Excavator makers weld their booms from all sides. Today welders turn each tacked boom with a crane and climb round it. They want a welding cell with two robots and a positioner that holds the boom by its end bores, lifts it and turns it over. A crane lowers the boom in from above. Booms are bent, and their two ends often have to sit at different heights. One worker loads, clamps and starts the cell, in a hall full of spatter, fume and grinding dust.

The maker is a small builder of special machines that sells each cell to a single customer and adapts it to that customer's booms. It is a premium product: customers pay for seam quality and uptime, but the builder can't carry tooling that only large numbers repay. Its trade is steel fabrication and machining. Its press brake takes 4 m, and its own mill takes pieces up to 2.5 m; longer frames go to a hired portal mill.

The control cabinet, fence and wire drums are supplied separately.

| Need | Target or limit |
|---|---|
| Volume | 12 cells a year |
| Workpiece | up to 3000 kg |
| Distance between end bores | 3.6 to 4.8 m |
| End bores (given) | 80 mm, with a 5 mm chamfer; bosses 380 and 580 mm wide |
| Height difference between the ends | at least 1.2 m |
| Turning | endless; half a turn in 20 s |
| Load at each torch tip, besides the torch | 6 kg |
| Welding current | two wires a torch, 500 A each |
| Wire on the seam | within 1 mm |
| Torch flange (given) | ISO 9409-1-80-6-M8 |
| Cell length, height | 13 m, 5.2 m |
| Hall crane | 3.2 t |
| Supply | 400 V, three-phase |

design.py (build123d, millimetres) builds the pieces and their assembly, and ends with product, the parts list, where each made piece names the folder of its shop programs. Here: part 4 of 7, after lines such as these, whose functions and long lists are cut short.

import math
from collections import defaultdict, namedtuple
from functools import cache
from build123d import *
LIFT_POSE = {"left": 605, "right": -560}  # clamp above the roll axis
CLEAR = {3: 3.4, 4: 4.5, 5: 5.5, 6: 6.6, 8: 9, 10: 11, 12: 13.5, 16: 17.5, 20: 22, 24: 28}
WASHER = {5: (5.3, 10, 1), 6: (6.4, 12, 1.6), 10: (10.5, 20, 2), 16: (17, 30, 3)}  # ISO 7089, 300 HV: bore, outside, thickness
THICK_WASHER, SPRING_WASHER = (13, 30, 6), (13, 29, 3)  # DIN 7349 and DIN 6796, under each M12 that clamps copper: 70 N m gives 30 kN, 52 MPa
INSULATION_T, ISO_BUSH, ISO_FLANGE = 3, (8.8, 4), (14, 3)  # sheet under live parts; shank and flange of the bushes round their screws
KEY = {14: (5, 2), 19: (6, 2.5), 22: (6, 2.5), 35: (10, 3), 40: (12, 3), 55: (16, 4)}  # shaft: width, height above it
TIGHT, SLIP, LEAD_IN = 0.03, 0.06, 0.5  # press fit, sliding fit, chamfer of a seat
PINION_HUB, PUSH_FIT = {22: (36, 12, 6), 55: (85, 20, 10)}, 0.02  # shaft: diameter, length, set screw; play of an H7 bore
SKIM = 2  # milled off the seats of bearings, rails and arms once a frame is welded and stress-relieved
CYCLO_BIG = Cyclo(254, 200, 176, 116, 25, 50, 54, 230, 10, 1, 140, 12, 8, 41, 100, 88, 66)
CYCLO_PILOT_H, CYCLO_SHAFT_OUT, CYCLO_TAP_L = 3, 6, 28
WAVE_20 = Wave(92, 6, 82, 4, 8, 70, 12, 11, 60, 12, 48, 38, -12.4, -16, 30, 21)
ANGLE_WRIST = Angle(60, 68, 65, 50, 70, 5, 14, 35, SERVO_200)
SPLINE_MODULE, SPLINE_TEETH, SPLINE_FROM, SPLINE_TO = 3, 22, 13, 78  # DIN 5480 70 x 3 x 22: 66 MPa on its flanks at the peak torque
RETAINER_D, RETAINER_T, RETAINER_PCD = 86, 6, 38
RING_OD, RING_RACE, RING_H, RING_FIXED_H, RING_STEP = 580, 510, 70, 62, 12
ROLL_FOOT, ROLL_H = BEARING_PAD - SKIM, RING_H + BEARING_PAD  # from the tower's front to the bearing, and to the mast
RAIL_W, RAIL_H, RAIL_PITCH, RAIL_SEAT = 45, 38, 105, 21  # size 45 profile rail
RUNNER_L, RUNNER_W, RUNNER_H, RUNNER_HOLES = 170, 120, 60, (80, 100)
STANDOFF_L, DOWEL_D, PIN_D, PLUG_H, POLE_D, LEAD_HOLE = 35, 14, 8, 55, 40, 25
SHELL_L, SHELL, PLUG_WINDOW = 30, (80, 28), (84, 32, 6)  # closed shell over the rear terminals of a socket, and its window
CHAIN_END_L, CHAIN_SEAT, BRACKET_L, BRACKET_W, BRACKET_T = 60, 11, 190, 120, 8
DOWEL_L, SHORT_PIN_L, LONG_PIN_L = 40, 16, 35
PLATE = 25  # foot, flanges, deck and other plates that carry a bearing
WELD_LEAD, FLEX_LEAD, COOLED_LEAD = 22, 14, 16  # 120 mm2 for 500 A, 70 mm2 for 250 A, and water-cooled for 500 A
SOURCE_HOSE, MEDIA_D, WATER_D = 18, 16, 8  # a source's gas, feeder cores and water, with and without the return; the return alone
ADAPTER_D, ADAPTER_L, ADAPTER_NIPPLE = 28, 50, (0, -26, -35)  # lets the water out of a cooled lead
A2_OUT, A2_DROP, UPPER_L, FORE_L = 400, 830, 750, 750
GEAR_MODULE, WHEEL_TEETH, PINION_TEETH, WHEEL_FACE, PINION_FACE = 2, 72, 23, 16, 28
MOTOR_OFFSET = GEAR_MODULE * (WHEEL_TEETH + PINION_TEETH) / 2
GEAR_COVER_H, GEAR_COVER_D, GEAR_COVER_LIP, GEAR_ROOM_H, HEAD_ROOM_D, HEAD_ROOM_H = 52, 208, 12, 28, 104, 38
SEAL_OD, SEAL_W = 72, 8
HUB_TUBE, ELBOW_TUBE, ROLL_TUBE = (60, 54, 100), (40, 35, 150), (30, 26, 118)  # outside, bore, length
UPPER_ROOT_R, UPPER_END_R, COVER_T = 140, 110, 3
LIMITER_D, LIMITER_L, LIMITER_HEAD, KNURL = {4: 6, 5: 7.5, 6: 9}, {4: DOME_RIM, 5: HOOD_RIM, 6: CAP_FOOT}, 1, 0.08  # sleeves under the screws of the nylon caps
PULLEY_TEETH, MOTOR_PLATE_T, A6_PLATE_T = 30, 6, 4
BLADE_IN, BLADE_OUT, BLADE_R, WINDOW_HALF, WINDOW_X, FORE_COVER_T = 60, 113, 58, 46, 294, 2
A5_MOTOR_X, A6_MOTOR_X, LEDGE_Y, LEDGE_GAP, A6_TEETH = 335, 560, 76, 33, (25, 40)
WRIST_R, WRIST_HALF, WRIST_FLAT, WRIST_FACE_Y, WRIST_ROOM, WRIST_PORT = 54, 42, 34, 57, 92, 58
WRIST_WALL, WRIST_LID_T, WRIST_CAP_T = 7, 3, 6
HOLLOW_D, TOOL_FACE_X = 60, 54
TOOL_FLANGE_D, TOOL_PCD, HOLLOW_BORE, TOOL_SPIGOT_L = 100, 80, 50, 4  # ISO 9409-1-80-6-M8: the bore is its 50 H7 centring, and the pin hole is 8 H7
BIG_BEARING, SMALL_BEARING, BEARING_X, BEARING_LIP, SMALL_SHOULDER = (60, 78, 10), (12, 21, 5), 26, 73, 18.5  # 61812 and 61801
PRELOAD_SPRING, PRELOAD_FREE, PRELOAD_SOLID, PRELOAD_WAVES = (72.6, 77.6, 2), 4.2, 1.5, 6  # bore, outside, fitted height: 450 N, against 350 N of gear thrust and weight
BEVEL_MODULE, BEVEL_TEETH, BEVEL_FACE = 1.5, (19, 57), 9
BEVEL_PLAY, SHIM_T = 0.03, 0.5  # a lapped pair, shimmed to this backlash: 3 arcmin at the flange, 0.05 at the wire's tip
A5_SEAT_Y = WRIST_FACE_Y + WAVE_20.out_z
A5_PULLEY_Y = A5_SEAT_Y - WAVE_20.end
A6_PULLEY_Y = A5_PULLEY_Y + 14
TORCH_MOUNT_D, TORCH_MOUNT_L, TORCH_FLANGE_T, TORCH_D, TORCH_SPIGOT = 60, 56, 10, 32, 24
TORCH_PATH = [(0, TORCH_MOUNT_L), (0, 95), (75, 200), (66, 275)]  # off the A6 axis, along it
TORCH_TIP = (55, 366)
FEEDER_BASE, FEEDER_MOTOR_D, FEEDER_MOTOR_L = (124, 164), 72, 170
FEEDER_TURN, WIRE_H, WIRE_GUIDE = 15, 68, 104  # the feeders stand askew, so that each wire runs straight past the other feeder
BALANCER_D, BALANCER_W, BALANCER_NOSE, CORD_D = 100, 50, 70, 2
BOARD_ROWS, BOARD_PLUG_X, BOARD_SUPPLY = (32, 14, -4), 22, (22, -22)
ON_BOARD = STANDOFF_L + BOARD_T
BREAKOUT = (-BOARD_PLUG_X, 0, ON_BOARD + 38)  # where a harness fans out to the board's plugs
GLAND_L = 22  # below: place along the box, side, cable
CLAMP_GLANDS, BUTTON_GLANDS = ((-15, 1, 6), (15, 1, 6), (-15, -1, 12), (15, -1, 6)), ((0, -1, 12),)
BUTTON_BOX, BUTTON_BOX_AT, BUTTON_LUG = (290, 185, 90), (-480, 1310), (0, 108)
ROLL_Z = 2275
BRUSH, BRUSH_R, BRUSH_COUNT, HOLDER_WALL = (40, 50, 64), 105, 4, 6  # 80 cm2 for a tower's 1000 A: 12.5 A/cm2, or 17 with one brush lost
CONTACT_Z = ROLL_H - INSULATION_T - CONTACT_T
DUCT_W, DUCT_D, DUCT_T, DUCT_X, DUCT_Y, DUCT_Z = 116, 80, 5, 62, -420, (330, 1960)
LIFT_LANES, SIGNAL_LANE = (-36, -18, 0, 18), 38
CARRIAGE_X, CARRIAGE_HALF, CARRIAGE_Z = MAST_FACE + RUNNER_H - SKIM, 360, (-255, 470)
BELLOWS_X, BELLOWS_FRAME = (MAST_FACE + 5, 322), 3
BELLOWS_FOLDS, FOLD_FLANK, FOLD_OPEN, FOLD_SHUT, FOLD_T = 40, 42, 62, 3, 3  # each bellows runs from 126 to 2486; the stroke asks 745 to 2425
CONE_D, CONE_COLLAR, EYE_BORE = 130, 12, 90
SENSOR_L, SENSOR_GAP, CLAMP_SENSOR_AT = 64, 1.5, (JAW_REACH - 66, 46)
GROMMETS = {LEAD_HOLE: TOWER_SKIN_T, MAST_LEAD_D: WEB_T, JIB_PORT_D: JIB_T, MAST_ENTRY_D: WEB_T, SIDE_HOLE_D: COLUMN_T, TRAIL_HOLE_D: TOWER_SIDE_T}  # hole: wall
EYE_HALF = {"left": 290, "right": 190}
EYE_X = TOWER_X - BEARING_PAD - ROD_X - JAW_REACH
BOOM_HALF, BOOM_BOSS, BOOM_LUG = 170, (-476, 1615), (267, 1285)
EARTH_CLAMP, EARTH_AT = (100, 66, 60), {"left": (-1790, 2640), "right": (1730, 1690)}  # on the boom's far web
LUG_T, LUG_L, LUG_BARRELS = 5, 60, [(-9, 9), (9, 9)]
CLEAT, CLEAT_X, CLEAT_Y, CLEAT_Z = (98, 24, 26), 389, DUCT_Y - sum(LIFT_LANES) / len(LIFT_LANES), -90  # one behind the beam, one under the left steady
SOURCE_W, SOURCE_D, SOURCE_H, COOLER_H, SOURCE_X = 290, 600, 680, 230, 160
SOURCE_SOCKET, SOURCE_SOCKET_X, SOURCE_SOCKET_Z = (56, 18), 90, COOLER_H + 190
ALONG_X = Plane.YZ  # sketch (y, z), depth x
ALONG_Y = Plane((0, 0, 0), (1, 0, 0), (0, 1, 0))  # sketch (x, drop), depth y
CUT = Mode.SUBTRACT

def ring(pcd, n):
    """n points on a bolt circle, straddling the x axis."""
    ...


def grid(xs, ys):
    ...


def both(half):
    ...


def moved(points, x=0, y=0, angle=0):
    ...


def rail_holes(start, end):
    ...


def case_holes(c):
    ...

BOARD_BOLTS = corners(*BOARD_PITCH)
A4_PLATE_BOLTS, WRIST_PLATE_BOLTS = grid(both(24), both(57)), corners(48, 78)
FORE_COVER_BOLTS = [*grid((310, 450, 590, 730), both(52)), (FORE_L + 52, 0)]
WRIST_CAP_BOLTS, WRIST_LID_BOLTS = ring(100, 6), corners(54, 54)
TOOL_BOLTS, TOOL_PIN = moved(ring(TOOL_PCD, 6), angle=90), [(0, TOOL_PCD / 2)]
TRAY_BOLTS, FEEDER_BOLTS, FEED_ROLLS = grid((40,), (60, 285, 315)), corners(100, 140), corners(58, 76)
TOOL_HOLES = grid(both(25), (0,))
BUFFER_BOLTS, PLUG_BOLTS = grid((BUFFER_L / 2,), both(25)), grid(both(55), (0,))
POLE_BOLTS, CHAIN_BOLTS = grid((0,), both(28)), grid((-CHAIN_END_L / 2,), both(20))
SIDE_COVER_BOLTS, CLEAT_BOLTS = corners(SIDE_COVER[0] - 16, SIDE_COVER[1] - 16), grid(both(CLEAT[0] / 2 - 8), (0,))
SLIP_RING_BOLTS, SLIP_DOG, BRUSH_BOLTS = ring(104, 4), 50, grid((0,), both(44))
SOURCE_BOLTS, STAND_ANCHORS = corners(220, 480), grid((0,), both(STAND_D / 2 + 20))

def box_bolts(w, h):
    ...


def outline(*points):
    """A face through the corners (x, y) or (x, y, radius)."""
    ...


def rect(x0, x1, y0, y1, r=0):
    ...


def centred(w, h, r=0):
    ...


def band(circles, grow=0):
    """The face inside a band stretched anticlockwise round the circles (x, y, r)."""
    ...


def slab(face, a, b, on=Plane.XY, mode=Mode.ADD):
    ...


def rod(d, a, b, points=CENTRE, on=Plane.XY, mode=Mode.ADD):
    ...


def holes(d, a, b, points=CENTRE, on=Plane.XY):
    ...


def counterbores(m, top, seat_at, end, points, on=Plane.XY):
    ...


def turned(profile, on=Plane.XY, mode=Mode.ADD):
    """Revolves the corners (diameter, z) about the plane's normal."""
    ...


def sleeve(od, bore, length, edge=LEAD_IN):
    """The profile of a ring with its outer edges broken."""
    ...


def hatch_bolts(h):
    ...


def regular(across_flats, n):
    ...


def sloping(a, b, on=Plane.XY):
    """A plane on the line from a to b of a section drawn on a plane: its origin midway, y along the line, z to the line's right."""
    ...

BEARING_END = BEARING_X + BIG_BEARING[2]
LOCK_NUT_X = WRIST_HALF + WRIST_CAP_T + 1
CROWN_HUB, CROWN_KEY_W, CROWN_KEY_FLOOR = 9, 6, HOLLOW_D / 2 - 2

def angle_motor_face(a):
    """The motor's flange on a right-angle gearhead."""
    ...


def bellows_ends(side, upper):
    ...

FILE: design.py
def make_bellows(side, upper):
    def fold(inset, t):
        back, front, half = BELLOWS_X[0], BELLOWS_X[1] - inset, CARRIAGE_HALF - inset
        return [(back, -half), (front, -half), (front, half), (back, half), (back, half - t), (front - t, half - t), (front - t, t - half), (back, t - half)]

    low, high = bellows_ends(side, upper)
    length = high - low - 2 * BELLOWS_FRAME
    opened = math.ceil((length - BELLOWS_FOLDS * FOLD_SHUT) / (FOLD_OPEN - FOLD_SHUT))
    shut = [FOLD_SHUT] * (BELLOWS_FOLDS - opened)  # the spare folds lie on the lower frame
    creases = [(0, BELLOWS_FRAME)]
    for pitch in shut + [(length - sum(shut)) / opened] * opened:
        z = creases[-1][1]
        creases += [(math.sqrt(FOLD_FLANK ** 2 - pitch ** 2 / 4), z + pitch / 2), (0, z + pitch)]
    with BuildPart() as bellows:
        add(Solid.make_loft([Wire.make_polygon([(*p, z) for p in fold(inset, FOLD_T)]) for inset, z in creases], ruled=True))
        for z in (0, length + BELLOWS_FRAME):
            slab(outline(*fold(1, FOLD_FLANK)), z, z + BELLOWS_FRAME)
    return bellows.part


# ---------------------------------------------------------------- bought: electrics and welding gear
def make_slip_ring_stator():
    with BuildPart() as stator:
        turned([(0, -190), (80, -190), (80, -PLATE - 8), (120, -PLATE - 8), (120, -PLATE), (80, -PLATE), (80, 0), (50.4, 0), (50.4, -170), (0, -170)])
        holes(CLEAR[6], -PLATE - 8, -PLATE, SLIP_RING_BOLTS)
    return stator.part


def make_slip_ring_rotor():
    with BuildPart() as rotor:
        rod(50, -169.8, ROLL_H)
        rod(80, ROLL_H - 12, ROLL_H)
        slab(centred(SLIP_DOG, SLIP_DOG, 8), ROLL_H, ROLL_H + PLATE + 20)
    return rotor.part


def make_return_brush():
    with BuildPart() as brush:
        slab(centred(*BRUSH[:2]), CONTACT_Z + SKIM - BRUSH[2], CONTACT_Z + SKIM)
    return brush.part


def make_brush_holder():
    """Its spring and the brush's braids lie inside; the lead's terminal is in its rear end."""
    w, h = (side + 2 * HOLDER_WALL for side in BRUSH[:2])
    with BuildPart() as holder:
        slab(centred(w, h, 5), -PLATE - 50, CONTACT_Z - 2)
        slab(centred(w, 2 * BRUSH_BOLTS[1][1] + 20, 8), -PLATE - 8, -PLATE)
        slab(centred(BRUSH[0] + 0.2, BRUSH[1] + 0.2), CONTACT_Z + SKIM - BRUSH[2], CONTACT_Z, mode=CUT)
        holes(CLEAR[6], -PLATE - 8, -PLATE, BRUSH_BOLTS)
    return holder.part


def make_jaw_sensor(m, nut, low):
    with BuildPart() as sensor:
        rod(m, low, low + SENSOR_L)
        slab(regular(nut, 6), 0, 4)
    return sensor.part


def make_earth_clamp():
    """A switchable magnet with a copper shoe."""
    with BuildPart() as clamp:
        slab(centred(*EARTH_CLAMP[:2], 8), 0, EARTH_CLAMP[2])
        rod(24, 0, EARTH_CLAMP[2] + 12)
        slab(centred(56, 14, 5), EARTH_CLAMP[2] + 12, EARTH_CLAMP[2] + 26)
    return clamp.part


def make_cable_lug():
    with BuildPart() as lug:
        slab(rect(-15, 30, *both(15), 6), 0, LUG_T)
        slab(band([(*p, FLEX_LEAD / 2 + 1.5) for p in LUG_BARRELS]), 22, LUG_L, ALONG_X)
        holes(13, 0, LUG_T)
    return lug.part


def make_cable_cleat():
    w, d, h = CLEAT
    with BuildPart() as cleat:
        slab(centred(w, d, 4), 0, h)
        holes(FLEX_LEAD, *both(d), [(lane + CLEAT_Y - DUCT_Y, h / 2) for lane in LIFT_LANES], Plane.XZ)
        counterbores(5, h, 6, 0, CLEAT_BOLTS)
    return cleat.part


def make_chain_end(chain):
    """The end link of an energy chain, with the comb that grips its cables."""
    with BuildPart() as link:
        slab(rect(-CHAIN_END_L, 0, *both(chain.w / 2), 3), 0, chain.h)
        counterbores(5, chain.h, CHAIN_SEAT, 0, CHAIN_BOLTS)
    return link.part


def make_welding_socket():
    with BuildPart() as pole:
        slab(centred(POLE_D, 76, 8), 0, 6)
        rod(POLE_D - 2, 0, PLUG_H)
        rod(LEAD_HOLE - 1, -SHELL_L, 0)
        holes(13, PLUG_H - 35, PLUG_H)  # EN 60974-12 mouth
        holes(12, -SHELL_L, 20 - SHELL_L)  # rear terminal
        holes(CLEAR[6], 0, 6, POLE_BOLTS)
    return pole.part


def make_water_adapter():
    _, reach, z = ADAPTER_NIPPLE
    with BuildPart() as adapter:
        rod(ADAPTER_D, -ADAPTER_L, 0)
        rod(12, 0, 16)
        rod(WATER_D + 2, 0, -reach, [(0, z)], Plane.XZ)
    return adapter.part


def make_wire_assist():
    with BuildPart() as drive:
        slab(centred(130, 80, 6), 0, 6)
        slab(centred(92, 80, 6), 0, 140)
        rod(18, 0, 165)
        holes(CLEAR[6], 0, 6, PLUG_BOLTS)
    return drive.part


def make_valve_block():
    with BuildPart() as housing:
        slab(centred(130, 45, 6), 0, 6)
        slab(centred(92, 45, 6), 0, PLUG_H)
        holes(CLEAR[6], 0, 6, PLUG_BOLTS)
    return housing.part


def make_connector():
    with BuildPart() as housing:
        add(make_valve_block())
        slab(centred(*SHELL, 5), -SHELL_L, 0)
    return housing.part


def make_grommet(d):
    half = GROMMETS[d] / 2
    with BuildPart() as bush:
        turned([(d - 8, -half - 4), (d - 1, -half - 4), (d + 3, -half), (d, -half), (d, half), (d + 10, half), (d + 10, half + 3), (d - 8, half + 3)])
    return bush.part


def make_box(w, h, d, *glands):
    with BuildPart() as box:
        slab(centred(w, h, 8), 0, d)
        chamfer(box.edges().group_by(Axis.Z)[-1], 3)
        slab(centred(w + 2, h + 2) - centred(w - 3, h - 3, 7), 0.7 * d, 0.7 * d + 1.5, mode=CUT)
        counterbores(5, d, 6, 0, box_bolts(w, h))
        for x, side, lead in glands:
            span = (side * h / 2, side * (h / 2 + GLAND_L))
            rod(lead + 10, *span, [(x, -d / 2)], ALONG_Y)
            holes(lead, *span, [(x, -d / 2)], ALONG_Y)
    return box.part


def make_button_box():
    with BuildPart() as box:
        add(make_box(*BUTTON_BOX, *BUTTON_GLANDS))
        slab(outline((-50, BUTTON_BOX[1] / 2 - 4), (50, BUTTON_BOX[1] / 2 - 4), (0, BUTTON_LUG[1] + 18, 14)), 0, 6)
        holes(CLEAR[5], 0, 6, [BUTTON_LUG])
    return box.part


def make_buttons():
    named = [(70, 48), (-95, 48), (-95, 0)]  # the first is the key switch for set-up
    with BuildPart() as buttons:
        slab(centred(BUTTON_BOX[0] - 44, BUTTON_BOX[1] - 44, 6), 0, 1)
        rod(29, 0, 12, [(-50, 48), (-50, 0), (-50, -48), (-10, 0), (30, 0), *named])
        for x, y in named:  # legend carriers
            slab(rect(x - 16, x + 16, y - 16, y + 30, 3), 0, 3)
    return buttons.part


def make_stop_button():
    with BuildPart() as button:
        turned([(0, 1), (48, 1), (48, 4), (30, 4), (30, 18), (44, 20), (44, 29), (34, 34), (0, 35)])
    return button.part


NOZZLE_FACE = Plane((0, *TORCH_PATH[-1]), (1, 0, 0), Vector(0, *TORCH_PATH[-1]) - Vector(0, *TORCH_PATH[-2]))


def make_torch_mount():
    d, spigot = TORCH_MOUNT_D, HOLLOW_BORE - PUSH_FIT
    with BuildPart() as mount:
        turned([(0, -TOOL_SPIGOT_L), (spigot - 1, -TOOL_SPIGOT_L), (spigot, LEAD_IN - TOOL_SPIGOT_L), (spigot, 0), (TOOL_FLANGE_D, 0), (TOOL_FLANGE_D, TORCH_FLANGE_T),
                (d, TORCH_FLANGE_T), (d, 30), (d - 6, 30), (d - 6, 36), (d, 36), (d, 48), (48, TORCH_MOUNT_L), (0, TORCH_MOUNT_L)])
        holes(TORCH_SPIGOT, TORCH_MOUNT_L - 30, TORCH_MOUNT_L)
        holes(CLEAR[8], 0, TORCH_FLANGE_T, TOOL_BOLTS)
        holes(PIN_D - TIGHT, 0, TORCH_FLANGE_T, TOOL_PIN)
    return mount.part


def make_torch_neck():
    with BuildPart() as neck:
        with BuildLine(Plane.YZ):
            FilletPolyline(*TORCH_PATH, radius=70)
        with BuildSketch(Plane.XY.offset(TORCH_MOUNT_L)):
            Circle(TORCH_D / 2)
        sweep()
        rod(TORCH_SPIGOT + TIGHT, TORCH_MOUNT_L - 29, TORCH_MOUNT_L)
        rod(TORCH_SPIGOT + TIGHT, -1, 29, on=NOZZLE_FACE)
    return neck.part


def make_gas_nozzle():
    with BuildPart() as nozzle:
        turned([(0, 0), (TORCH_D + 4, 0), (TORCH_D + 4, 50), (24, 78), (20, 78), (26, 40), (8, 40), (6, 78), (0, 78)], NOZZLE_FACE)
        holes(TORCH_SPIGOT, 0, 30, on=NOZZLE_FACE)
    return nozzle.part


def make_seam_camera():
    with BuildPart() as camera:
        slab(outline((-28, 38), (-28, 48), (-34, 48), (-40, 54), (-40, 125), (-50, 125), (-50, 48), (-42, 38)), -12, 12, Plane.YZ)
        slab(rect(-22, 22, -78, -30, 5), 125, 200)
        rod(TORCH_MOUNT_D + 5, 38, 48)
        holes(TORCH_MOUNT_D - TIGHT, 38, 48)
    return camera.part


def make_feeder_drive():
    with BuildPart() as drive:
        slab(centred(*FEEDER_BASE, 8), 0, 30)
        rod(FEEDER_MOTOR_D, -FEEDER_MOTOR_L, 0)
        slab(centred(22, 150, 4), 30, 62)
        holes(12, 10, 30, FEED_ROLLS)
        for y in (-38, 38):
            slab(rect(48, 62, y - 30, y + 30, 4), 30, 66)
        holes(6, 0, 14, FEEDER_BOLTS)
    return drive.part


def make_feeder_rolls():
    with BuildPart() as rolls:
        rod(12 + TIGHT, 11, 30, FEED_ROLLS)
        rod(34, 30, 72, FEED_ROLLS)
        rod(16, 72, 86, FEED_ROLLS)
        rod(12, *both(WIRE_GUIDE), [(0, -WIRE_H)], ALONG_Y)
        rod(9, -30, 80, grid(both(38), (72,)), ALONG_X)
        rod(24, 64, 88, grid(both(38), (72,)), ALONG_X)
    return rolls.part


def make_hose_balancer():
    """Its spring drum lies inside, and the cord leaves by the nose."""
    with BuildPart() as balancer:
        turned(sleeve(BALANCER_D, 0, BALANCER_W, 5))
        rod(16, 0, BALANCER_NOSE, [(0, BALANCER_W / 2)], ALONG_X)
        holes(6, 0, 12, TOOL_HOLES)
    return balancer.part


def air_drive():
    slab(centred(84, 70, 8), 0, 56)
    holes(6, 0, 14, TOOL_HOLES)


def make_wire_cutter():
    with BuildPart() as tool:
        air_drive()
        rod(40, 56, 96)
        rod(24, 0, 70, [(0, 30)], ALONG_X)
    return tool.part


def make_nozzle_reamer():
    """Its hollow blade points out of the stirrup's open side, toward the arm."""
    with BuildPart() as tool:
        air_drive()
        turned([(0, 42), (50, 42), (50, 75), (19, 75), (19, 110), (10, 110), (10, 75), (0, 75)], ALONG_X.shift_origin((0, 0, 30)))
    return tool.part


SOURCE_FACE = sloping((70 - SOURCE_D / 2, SOURCE_H - 40), (-SOURCE_D / 2, SOURCE_H - 190), ALONG_X)


def make_welding_source():
    front, half = -SOURCE_D / 2, SOURCE_W / 2
    with BuildPart() as source:
        slab(outline((front, 0), (-front, 0), (-front, SOURCE_H - 40, 20), (front + 70, SOURCE_H - 40), (front, SOURCE_H - 190)), -half, half, ALONG_X)
        slab(centred(SOURCE_W + 2, SOURCE_D + 2) - centred(SOURCE_W - 12, SOURCE_D - 12), COOLER_H - 8, COOLER_H, mode=CUT)
        for y in (front + 100, -front - 60):  # handles
            rod(26, -half, half, [(y, SOURCE_H - 13)], ALONG_X)
            rod(22, SOURCE_H - 45, SOURCE_H - 13, grid(both(half - 15), (y,)))
        holes(8, 0, 16, SOURCE_BOLTS)
    return source.part


def make_source_socket():
    side, high = SOURCE_SOCKET
    with BuildPart() as pole:
        slab(centred(side, side, 6), 0, 4)
        rod(36, 0, high)
        holes(13, 4, high)
    return pole.part


def make_source_panel():
    with BuildPart() as panel:
        slab(centred(SOURCE_W - 40, 140, 8), 0, 4, SOURCE_FACE)
        rod(34, 0, 20, grid(both(50), (20,)), SOURCE_FACE)
    return panel.part


def make_cooler_front():
    with BuildPart() as front:
        face = Plane.XZ.offset(SOURCE_D / 2)
        slab(rect(*both(SOURCE_W / 2 - 15), 40, COOLER_H - 25, 10), 0, 6, face)
        rod(50, 0, 24, [(-70, 160)], face)
        slab(rect(20, 90, 60, 130, 5), 0, 6, face, CUT)
    return front.part


def make_boom():
    """The customer's excavator boom: a welded box with a bored boss at each end."""
    eyes = {"left": (-EYE_X, ROLL_Z + LIFT_POSE["left"]), "right": (EYE_X, ROLL_Z + LIFT_POSE["right"])}
    top = [(-2000, 2945), (-560, 1838, 2000), (1560, 1826), (2040, 1780)]
    belly = [(2040, 1635), (1560, 1540), (-640, 1270, 1100), (-2105, 2815)]
    with BuildPart() as boom:
        slab(outline(*top, *belly), *both(BOOM_HALF + 14), Plane.XZ)
        web = outline(*moved(top, y=-16), *moved(belly, y=18))
        for span in ((-BOOM_HALF - 14, -BOOM_HALF), both(BOOM_HALF - 12), (BOOM_HALF, BOOM_HALF + 14)):
            slab(web, *span, Plane.XZ, CUT)
        for x, low in ((470, 1420), (1560, 1545)):  # butt welds of the webs
            slab(rect(x - 8, x + 8, low, 1820), *both(BOOM_HALF + 4), Plane.XZ)
        slab(outline((-1290, 1975), (-1277, 1962), (-1080, 2222), (-1093, 2233)), *both(BOOM_HALF + 4), Plane.XZ)
        for x, y in grid((-60, 60), (-130, 130)):  # pipe clip bosses
            rod(36, -8, 28, [(y, x + 40)], sloping(top[1][:2], top[0], Plane.XZ))
        rod(230, *both(BOOM_HALF + 14), [BOOM_BOSS], Plane.XZ)
        rod(150, *both(BOOM_HALF + 70), [BOOM_BOSS], Plane.XZ)
        for y in (-90, 60):
            slab(band([(-240, 1345, 15), (*BOOM_LUG, 62), (350, 1385, 15)]), y, y + 30, Plane.XZ)
        holes(70, *both(2 * BOOM_HALF), [BOOM_BOSS, BOOM_LUG], Plane.XZ)
        for side, (x, z) in eyes.items():
            half = EYE_HALF[side]
            rod(190, -half, half, [(x, z)], Plane.XZ)
            turned([(0, -half), (EYE_BORE + 0.1, -half), (EYE_BORE - 9.9, 5 - half), (EYE_BORE - 9.9, half - 5), (EYE_BORE + 0.1, half), (0, half)], Plane.XZ.shift_origin((x, 0, z)), CUT)
    return boom.part


# ---------------------------------------------------------------- how the pieces go together
UP, DOWN = (0, 0, 1), (0, 0, -1)
FLIP, X_UP, Y_UP, UPRIGHT = Rot(180, 0, 0), Location(ALONG_X), Location(ALONG_Y), Location(Plane.XZ)
FRAME, DOWEL_PAIR = "frame", ("Dowel", "Diamond dowel")
places, bodies = defaultdict(list), defaultdict(list, {FRAME: []})
joins, joints, couples, followers, drives, stops, tools, cables, bellows, mounted, order = ([] for _ in range(11))


def point(frame, p=(0, 0, 0)):
    return [round(v, 4) for v in (frame * Pos(*p)).position]


def direction(frame, d=UP):
    return [round(v, 8) for v in ((frame * Pos(*d)).position - frame.position).normalized()]


class Group:
    """A sub-assembly, built aside step by step. Ways are given in the frame of the piece that is put."""

    def __init__(self, name=None):
        self.name, self.steps = name, [] if name else order

    def unit(self, parts, way=UP, travel=300, **how):
        """Puts the parts (piece, body, place) in one step, and gives their copies' names."""
        names = []
        for piece, body, place in parts:
            places[piece].append(place)
            names.append(f"{piece}-{len(places[piece])}")
            bodies[body].append(names[-1])
        self.steps.append({"put": names, **(how or {"from": direction(parts[0][2], way), "travel": travel})})
        return names

    def put(self, piece, body, place, way=UP, travel=300, **joined):
        name, = self.unit([(piece, body, place)], way, travel)
        joins.extend([name, other, kind] for kind, others in joined.items() for other in others)
        return name

    def row(self, piece, body, frame, points, z=0, below=False, travel=100):
        return self.unit([(piece, body, frame * Pos(x, y, z) * (FLIP if below else Pos())) for x, y in points], UP, travel)

    def screws(self, m, length, body, frame, points, z=0, below=False, singly=False, washers=False):
        under_head = WASHER[m][2] * (-1 if below else 1) if washers else 0
        for some in [[p] for p in points] if singly else [points]:
            if washers:
                self.row(f"Washer M{m}", body, frame, some, z, below, length + m)
            self.row(f"Screw M{m}x{length}", body, frame, some, z + under_head, below, length + m)

    def pins(self, piece, pressed_into, body, frame, points, z, below=False):
        joins.extend([name, pressed_into, "press"] for name in self.row(piece, body, frame, points, z, below, DOWEL_L))

    def by_way_of(self, frame, *moves):
        """Gives the last step several straight moves, from its place outward."""
        self.steps[-1] = {"put": self.steps[-1]["put"], "path": [point(Pos(-frame.position) * frame, move) for move in moves]}

    def take(self, group, frame, way=UP, travel=400):
        self.steps += [{"group": group.name, "steps": group.steps}, {"put": [f"@{group.name}"], "from": direction(frame, way), "travel": travel}]


closing = Group("front jaws")


def joint(name, on, moves, frame, axis=UP, span=None, kind="hinge", **more):
    joints.append({"name": name, "type": kind, "on": on, "moves": moves, "at": point(frame), "axis": direction(frame, axis), **({"range": list(span)} if span else {}), **more})


def couple(follows, drive, ratio, *between, **more):
    couples.append({"follows": follows, "drive": drive, **({"ratio": ratio} if ratio else {}), "between": list(between), **more})


def drive(name, motor, rated, peak, speed, **more):
    drives.append({"joint": name, "by": [motor[0], motor[-1]], "rated": rated, "peak": peak, "speed": speed, "brake": True, **more})


def cable(d, *legs, finish="black rubber", bend=3.4):
    """Each leg is a body, a frame, and corners in that frame. A corner is rounded to so many diameters, as far as its two straights allow."""
    owners, spots = zip(*[(body, (frame * Pos(*p)).position) for body, frame, *path in legs for p in path])
    runs = [b - a for a, b in zip(spots, spots[1:])]
    halves = [0, *(math.tan(math.radians(a.get_angle(b)) / 2) for a, b in zip(runs, runs[1:])), 0]
    room = [math.inf, *(run.length / (a + b + 1e-9) for run, a, b in zip(runs, halves, halves[1:])), math.inf]
    setbacks = [half * min(bend * d, before, after) for half, before, after in zip(halves, room, room[1:])]
    through = []
    for k, way in enumerate(run.normalized() for run in runs):
        ends = [(owners[k], spots[k] + way * setbacks[k]), (owners[k + 1], spots[k + 1] - way * setbacks[k + 1])]
        through += [[body, point(Pos(p)), direction(Pos(), way)] for body, p in ends[(ends[0][1] - ends[1][1]).length < d / 4:]]
    cables.append({"d": d, "finish": finish, "through": through})


def servo(group, watts, axis, body, frame):
    """A motor with its flange at the frame; its rotor turns on a hinge of its own."""
    rotor = f"{axis} rotor"
    joint(rotor, body, rotor, frame)
    return group.unit([(f"Servo {watts} W {part}", rotor if part == "rotor" else body, frame) for part in SERVO_PARTS], DOWN, 100)


def servo_screws(group, watts, length, body, frame):
    s = SERVOS[watts]
    group.screws(s.m, length, body, frame, ring(s.pcd, 4), -s.flange / 10, below=True)


def socket(watts, body, frame, way=DOWN, lead=0):
    """The last leg of a motor's cable, onto that face of its socket."""
    s = SERVOS[watts]
    plug = Vector((0.42 + 0.08 * way[0] + 0.04 * abs(way[1])) * s.flange, way[1] * s.flange / 6, (0.1 * way[2] - 0.72) * s.length)
    return body, frame, *([plug + Vector(way) * lead] if lead else []), plug


def keyed_pinion(group, piece, body, place, shaft):
    """A pinion on a keyed shaft, with the set screw in its hub."""
    _, hub_l, m = PINION_HUB[shaft]
    name = group.put(piece, body, place)
    group.put(f"Set screw M{m}", body, place * Y_UP * Pos(0, hub_l / 2, shaft / 2), travel=30)
    return name


def splined_pinion(group, piece, body, place):
    """A pinion on a splined shaft, drawn against its shoulder by the retainer."""
    name = group.put(piece, body, place)
    group.put("Pinion retainer", body, place * Pos(0, 0, SPLINE_TO))
    group.screws(8, 20, body, place, ring(RETAINER_PCD, 3), SPLINE_TO + RETAINER_T)
    return name


def geared_servo(axis, body, frame, watts, p, wheel, wheel_z, turn):
    """A servo on a planetary gearbox, with a pinion on its shaft."""
    g, shaft, box = Group(f"{axis} drive"), f"{axis} pinion", f"Planetary {p.ratio}"
    turned_to, motor_at = frame * Rot(0, 0, turn), frame * Pos(0, 0, -p.length)
    _, out, inp = g.unit([(f"{box} case", body, frame), (f"{box} output", shaft, turned_to), (f"{box} input", f"{axis} rotor", frame)])
    wheel_at = turned_to * Pos(0, 0, wheel_z)
    toothed = keyed_pinion(g, wheel, shaft, wheel_at, p.shaft) if p.shaft in KEY else splined_pinion(g, wheel, shaft, wheel_at)
    motor = servo(g, watts, axis, body, motor_at)
    servo_screws(g, watts, 35 if watts == 3000 else 25, body, motor_at)
    joins.append([motor[-1], inp, "press"])  # a keyed clamping hub, which lets the motor go again
    joint(shaft, body, shaft, frame)
    couple(f"{axis} rotor", shaft, p.ratio, inp, out, unit=True)
    return g, motor, toothed


def gearbox_screws(group, p, body, frame):
    """From the motor's side, so that the drive comes off without its bearing."""
    group.screws(p.m, 45, body, frame, ring(p.pcd, p.n), -p.lip, below=True)


def angle_servo(group, name, size, watts, axis, body, shaft, frame, ratio):
    """A servo on a right-angle gearhead."""
    face = frame * Location(angle_motor_face(size))
    _, out, inp = group.unit([(f"{name} case", body, frame), (f"{name} output", shaft, frame), (f"{name} input", f"{axis} rotor", face)], DOWN)
    motor = servo(group, watts, axis, body, face)
    servo_screws(group, watts, 16 if watts == 200 else 25, body, face)
    joins.append([motor[-1], inp, "press"])
    joint(shaft, body, shaft, frame)
    couple(f"{axis} rotor", shaft, ratio, inp, out, unit=True)
    return motor, out, face


def reducer(group, name, axis, on, moves, frame, ratio, way):
    shaft = f"{axis} input"
    _, out, inp = group.unit([(f"{name} case", on, frame), (f"{name} output", moves[0], moves[1]), (f"{name} input", shaft, frame)], way)
    joint(shaft, on, shaft, frame)
    couple(shaft, axis, -ratio, inp, out, unit=True)
    return shaft


def spur_joint(group, axis, on, moves, frame, watts):
    """A1 or A2: an offset pinion turns the wheel on a hollow cycloidal reducer."""
    c = CYCLO_BIG
    shaft = reducer(group, "Large cycloidal", axis, on, moves, frame, 41, DOWN)
    group.screws(c.out_m, 65, *moves, ring(c.out_pcd, c.out_n), -c.head, below=True)
    back = frame * FLIP
    wheel_at = back * Pos(0, 0, c.end + CYCLO_SHAFT_OUT)
    wheel = group.put("Centre wheel", shaft, wheel_at)
    group.screws(5, 25, shaft, wheel_at, ring(c.shaft_pcd, 6), WHEEL_FACE)
    group.put("Shaft seal", shaft, wheel_at * Pos(0, 0, WHEEL_FACE - SEAL_W), press=[wheel])
    cover = group.put("Gear cover", on, back * Pos(0, 0, c.back))  # packed with grease; liquid gasket here and under the motor
    group.screws(c.m, 55, on, back, case_holes(c), c.back + GEAR_COVER_LIP)
    group.put("Hub tube", on, back * Pos(0, 0, c.back + GEAR_COVER_H - HUB_TUBE[2]), press=[cover])
    m, motor_at = Group(f"{axis} motor"), frame * Pos(MOTOR_OFFSET, 0, -c.back - GEAR_COVER_H)
    motor = servo(m, watts, axis, on, motor_at)
    small = keyed_pinion(m, "Motor pinion", f"{axis} rotor", motor_at * Pos(0, 0, SERVOS[watts].reach - PINION_FACE), SERVOS[watts].shaft)
    group.take(m, back)
    servo_screws(group, watts, 25, on, motor_at)
    couple(f"{axis} rotor", shaft, -WHEEL_TEETH / PINION_TEETH, small, wheel)
    return motor, motor_at


def belt(group, piece, body, place, follows, drive_name, pulleys):
    name, = group.unit([(piece, body, place)], in_place="threaded")
    couple(follows, drive_name, None, *pulleys, belt=name)


def bearing(group, name, outer, inner, place, way):
    return group.unit([(f"{name} outer ring", outer, place), (f"{name} inner ring", inner, place)], way, 130)


def hatch(group, piece, h, body, frame, face):
    place = frame * Pos(0, h.z, face)
    group.put(piece, body, place)
    group.screws(h.m, 12, body, place, hatch_bolts(h), COVER_T)


def cap_screws(group, held, m, length, body, frame, points, z, below=True):
    joins.extend([name, held, "press"] for name in group.row(f"Limiter M{m}", body, frame, points, z, below, travel=20))
    group.screws(m, length, body, frame, points, z - LIMITER_HEAD if below else z + LIMITER_HEAD, below)


def grommet(group, d, body, place, wall):
    group.put(f"Grommet {d}", body, place, travel=40, snap=[wall])


def board(group, body, frame):
    group.row("Standoff", body, frame, BOARD_BOLTS)
    group.put("Brake board", body, frame * Pos(0, 0, STANDOFF_L))
    group.screws(4, 10, body, frame, BOARD_BOLTS, ON_BOARD)
    for x, y in [BOARD_SUPPLY, *grid((-BOARD_PLUG_X,), BOARD_ROWS)]:
        cable(3, (body, frame, BREAKOUT, (x, y, ON_BOARD + 18), (x, y, ON_BOARD)))


def flanged(group, piece, body, place, bolts=PLUG_BOLTS):
    group.put(piece, body, place, travel=60)
    group.screws(6, 16, body, place, bolts, 6)


def copper_screws(group, length, body, frame, points, z):
    """M12 screws on thick washers, each with a spring washer that keeps it tight as the copper warms and settles."""
    group.row("Thick washer", body, frame, points, z, travel=20)
    group.row("Spring washer", body, frame, points, z + THICK_WASHER[2], travel=20)
    group.screws(12, length, body, frame, points, z + THICK_WASHER[2] + SPRING_WASHER[2])


def insulated_screws(group, length, body, frame, points):
    group.row("Insulating bush", body, frame, points, travel=20)
    group.screws(6, length, body, frame, points, ISO_FLANGE[1], washers=True)


def cleat(group, body, place):
    group.put("Cable cleat", body, place, travel=40)
    group.screws(5, 16, body, place, CLEAT_BOLTS, 6)


def chain_end(group, piece, body, place):
    group.put(piece, body, place, travel=100)
    group.screws(5, 16, body, place, CHAIN_BOLTS, CHAIN_SEAT)


def energy_chain(size, fixed, moving, run):
    """Both ends are (body, place), and the bight lies so far along x from the fixed one. The chain and its cables are drawn as three round cables side by side"""
    w, h, r = size
    ahead = (fixed[1].inverse() * moving[1]).position.X
    for y in (0, *both((w - h) / 2)):
        cable(h, (*fixed, (0, y, h / 2), (run, y, h / 2)), (*moving, (run - ahead, y, h / 2), (0, y, h / 2)), finish="black plastic", bend=r / h)


def guide(group, rail, span, fixed, moving, frame, runners, sensing, rim=0):
    """One profile rail with its two runner blocks and its end buffers; gives the pairs that meet at each end."""
    group.put(rail, fixed, frame)
    group.screws(12, 35, fixed, frame, grid(rail_holes(*span), (0,)), RAIL_SEAT)
    blocks = [group.put("Runner block", moving, frame * Pos(x, 0, 0), (-1, 0, 0), x - span[0] + RUNNER_L) for x in sorted(runners, reverse=True)]
    buffers = []
    for end in (frame * Pos(span[1], 0, rim), frame * Pos(span[0], 0, rim) * Rot(0, 0, 180)):
        buffers.append(group.put("Sensing buffer" if sensing else "End buffer", fixed, end))
        group.screws(10, 30, fixed, end, BUFFER_BOLTS, 15)
    return list(zip(blocks, buffers))[::-1]


def slewing_ring(group, fixed, toothed, bolts):
    """Both rings are (piece, body, place); the toothed one is screwed to what it turns."""
    _, name = group.unit([fixed, toothed], DOWN)
    group.screws(12, 70, *toothed[1:], bolts, RING_STEP + 14, below=True)
    return name

def fit_wrist(g, side, fore_at, q5, q6):
    """A5 and A6, built onto the forearm."""
    fore, wrist, hand, a5, a6, bevel = (f"{side} {n}" for n in ("forearm", "wrist", "hand", "A5", "A6", "A6 bevel"))
    wrist_at = fore_at * Pos(FORE_L, 0, 0) * Rot(0, q5, 0)
    along, across, hand_at, side_on = wrist_at * X_UP, wrist_at * Y_UP, wrist_at * Rot(q6, 0, 0) * X_UP, fore_at * Y_UP
    w, unit_at = WAVE_20, side_on * Pos(FORE_L, 0, A5_SEAT_Y) * FLIP
    a5_input = reducer(g, "A5 strain wave", a5, fore, (wrist, across * Pos(0, 0, A5_SEAT_Y) * FLIP), unit_at, 80, UP)
    g.screws(4, 16, fore, unit_at, ring(w.pcd, w.n), w.flange)
    b, wall_at = Group(wrist), across * Pos(0, 0, WRIST_FACE_Y - WRIST_WALL)
    housing = b.put("Wrist body", wrist, wrist_at)
    pilot = b.put("Pinion sleeve", wrist, wall_at, DOWN, 130, press=[housing])
    g.take(b, across, DOWN, 300)
    g.screws(4, 12, wrist, wall_at, ring(w.out_pcd, w.n), below=True)
    near = bearing(g, "Pinion head bearing", wrist, bevel, wall_at, DOWN)
    front = bearing(g, "Wrist bearing", wrist, hand, along * Pos(0, 0, BEARING_X), DOWN)
    g.put("Pinion shim", bevel, wall_at * Pos(0, 0, -SHIM_T), DOWN, 130)  # picked for the contact pattern
    small = g.put("Bevel pinion", bevel, across * Rot(0, 0, q6 * BEVEL_TEETH[1] / BEVEL_TEETH[0]), DOWN, press=[near[1]])
    shaft = g.put("Hollow shaft", hand, hand_at, press=[front[1]])
    g.put("Wrist spacer", hand, hand_at * Pos(0, 0, CROWN_HUB + SHIM_T - BEARING_X), DOWN, 91)
    g.put("Crown shim", hand, hand_at * Pos(0, 0, CROWN_HUB - BEARING_X), DOWN, 55)  # picked for the backlash
    crown = g.put("Crown wheel", hand, hand_at * FLIP, travel=55)  # keyed, and clamped by the lock nut
    rear = g.unit([(f"Wrist bearing {name} ring", body, along * Pos(0, 0, -BEARING_END)) for name, body in (("outer", wrist), ("inner", hand))], DOWN, 40)
    g.put("Preload spring", wrist, along * Pos(0, 0, -BEARING_END - PRELOAD_SPRING[2]), DOWN, 35)
    g.put("Wrist cap", wrist, along * Pos(0, 0, -WRIST_HALF), DOWN, 35)
    g.screws(4, 12, wrist, along, WRIST_CAP_BOLTS, -WRIST_HALF - WRIST_CAP_T, below=True, singly=True)
    g.put("Nut spacer", hand, hand_at * Pos(0, 0, -LOCK_NUT_X), DOWN, 30)
    g.put("Lock nut", hand, hand_at * Pos(0, 0, -LOCK_NUT_X) * FLIP, travel=15)
    g.put("Wrist lid", wrist, across * Pos(0, 0, -WRIST_R) * FLIP)
    g.screws(4, 10, wrist, across, WRIST_LID_BOLTS, -WRIST_R - WRIST_LID_T, below=True)
    joint(bevel, wrist, bevel, across)
    couple(bevel, a6, BEVEL_TEETH[1] / BEVEL_TEETH[0], small, crown)

    m, a5_at = Group(f"{a5} motor"), side_on * Pos(A5_MOTOR_X, 0, LEDGE_Y)
    m.put("A5 motor plate", fore, a5_at)
    motor = servo(m, 200, a5, fore, a5_at * Rot(0, 0, 180))
    servo_screws(m, 200, 12, fore, a5_at)
    driving = m.put("Motor pulley", f"{a5} rotor", a5_at * Rot(0, 0, 180) * Pos(0, 0, A5_PULLEY_Y - LEDGE_Y), press=[motor[-1]])
    g.take(m, a5_at)
    g.screws(4, 12, fore, a5_at, WRIST_PLATE_BOLTS, MOTOR_PLATE_T)
    drive(a5, motor, 34, 60, 280)

    m, a6_at = Group(f"{a6} motor"), side_on * Pos(A6_MOTOR_X, 0, LEDGE_Y) * Rot(0, 0, 180)
    motor, out, a6_face = angle_servo(m, "A6 gearhead", ANGLE_WRIST, 200, a6, fore, f"{a6} gearhead", a6_at, 10)
    m.put("A6 motor plate", fore, a6_at)
    m.screws(5, 12, fore, a6_at, ring(ANGLE_WRIST.pcd, 4), A6_PLATE_T)
    g.take(m, a6_at)
    g.screws(4, 12, fore, a6_at, WRIST_PLATE_BOLTS, A6_PLATE_T)
    drive(a6, motor, 24, 30, 400, **{"with": a5})

    pulley_at = side_on * Pos(FORE_L, 0, A5_PULLEY_Y)
    driven = g.put("A5 pulley", a5_input, pulley_at)
    g.screws(3, 10, a5_input, pulley_at, ring(w.shaft_pcd, 6), 7)
    far = bearing(g, "Pinion bearing", a5_input, bevel, pulley_at * Pos(0, 0, 2), UP)
    joins.extend([*pair, "press"] for pair in ((near[0], pilot), (front[0], housing), (rear[1], shaft), (far[0], driven), (far[1], small)))
    belt(g, "A5 belt", fore, side_on * Pos(A5_MOTOR_X, 0, A5_PULLEY_Y + 6), f"{a5} rotor", a5_input, (driving, driven))
    driving = g.put("Gearhead pulley", f"{a6} gearhead", a6_at * Pos(0, 0, A6_PULLEY_Y - LEDGE_Y), press=[out])
    driven = g.put("A6 pulley", bevel, places["Bevel pinion"][-1] * Pos(0, 0, A6_PULLEY_Y), press=[small])
    belt(g, "A6 belt", fore, side_on * Pos(A6_MOTOR_X, 0, A6_PULLEY_Y + 6), f"{a6} gearhead", bevel, (driving, driven))
    g.put("Forearm cover", fore, side_on * Pos(0, 0, BLADE_OUT))
    g.screws(4, 10, fore, side_on, FORE_COVER_BOLTS, BLADE_OUT + FORE_COVER_T)

    t, torch_at = Group(f"{side} torch"), hand_at * Pos(0, 0, TOOL_FACE_X)
    torch = t.unit([(piece, hand, torch_at) for piece in ("Torch mount", "Torch neck", "Gas nozzle", "Seam camera")])
    joins.extend([torch[a], torch[b], "press"] for a, b in ((1, 0), (2, 1), (3, 0)))  # union nut, screwed nozzle and clamp ring of the bought torch
    t.pins("Short pin", torch[0], hand, torch_at, TOOL_PIN, SHORT_PIN_L / 2, below=True)
    g.take(t, torch_at, travel=20)
    g.screws(8, 20, hand, torch_at, TOOL_BOLTS, TORCH_FLANGE_T, singly=True)
    tools.append({"on": torch[2], "at": point(torch_at, (0, *TORCH_TIP)), "payload_kg": 6})
    return wrist_at, torch_at, a5_at * Rot(0, 0, 180), a6_face
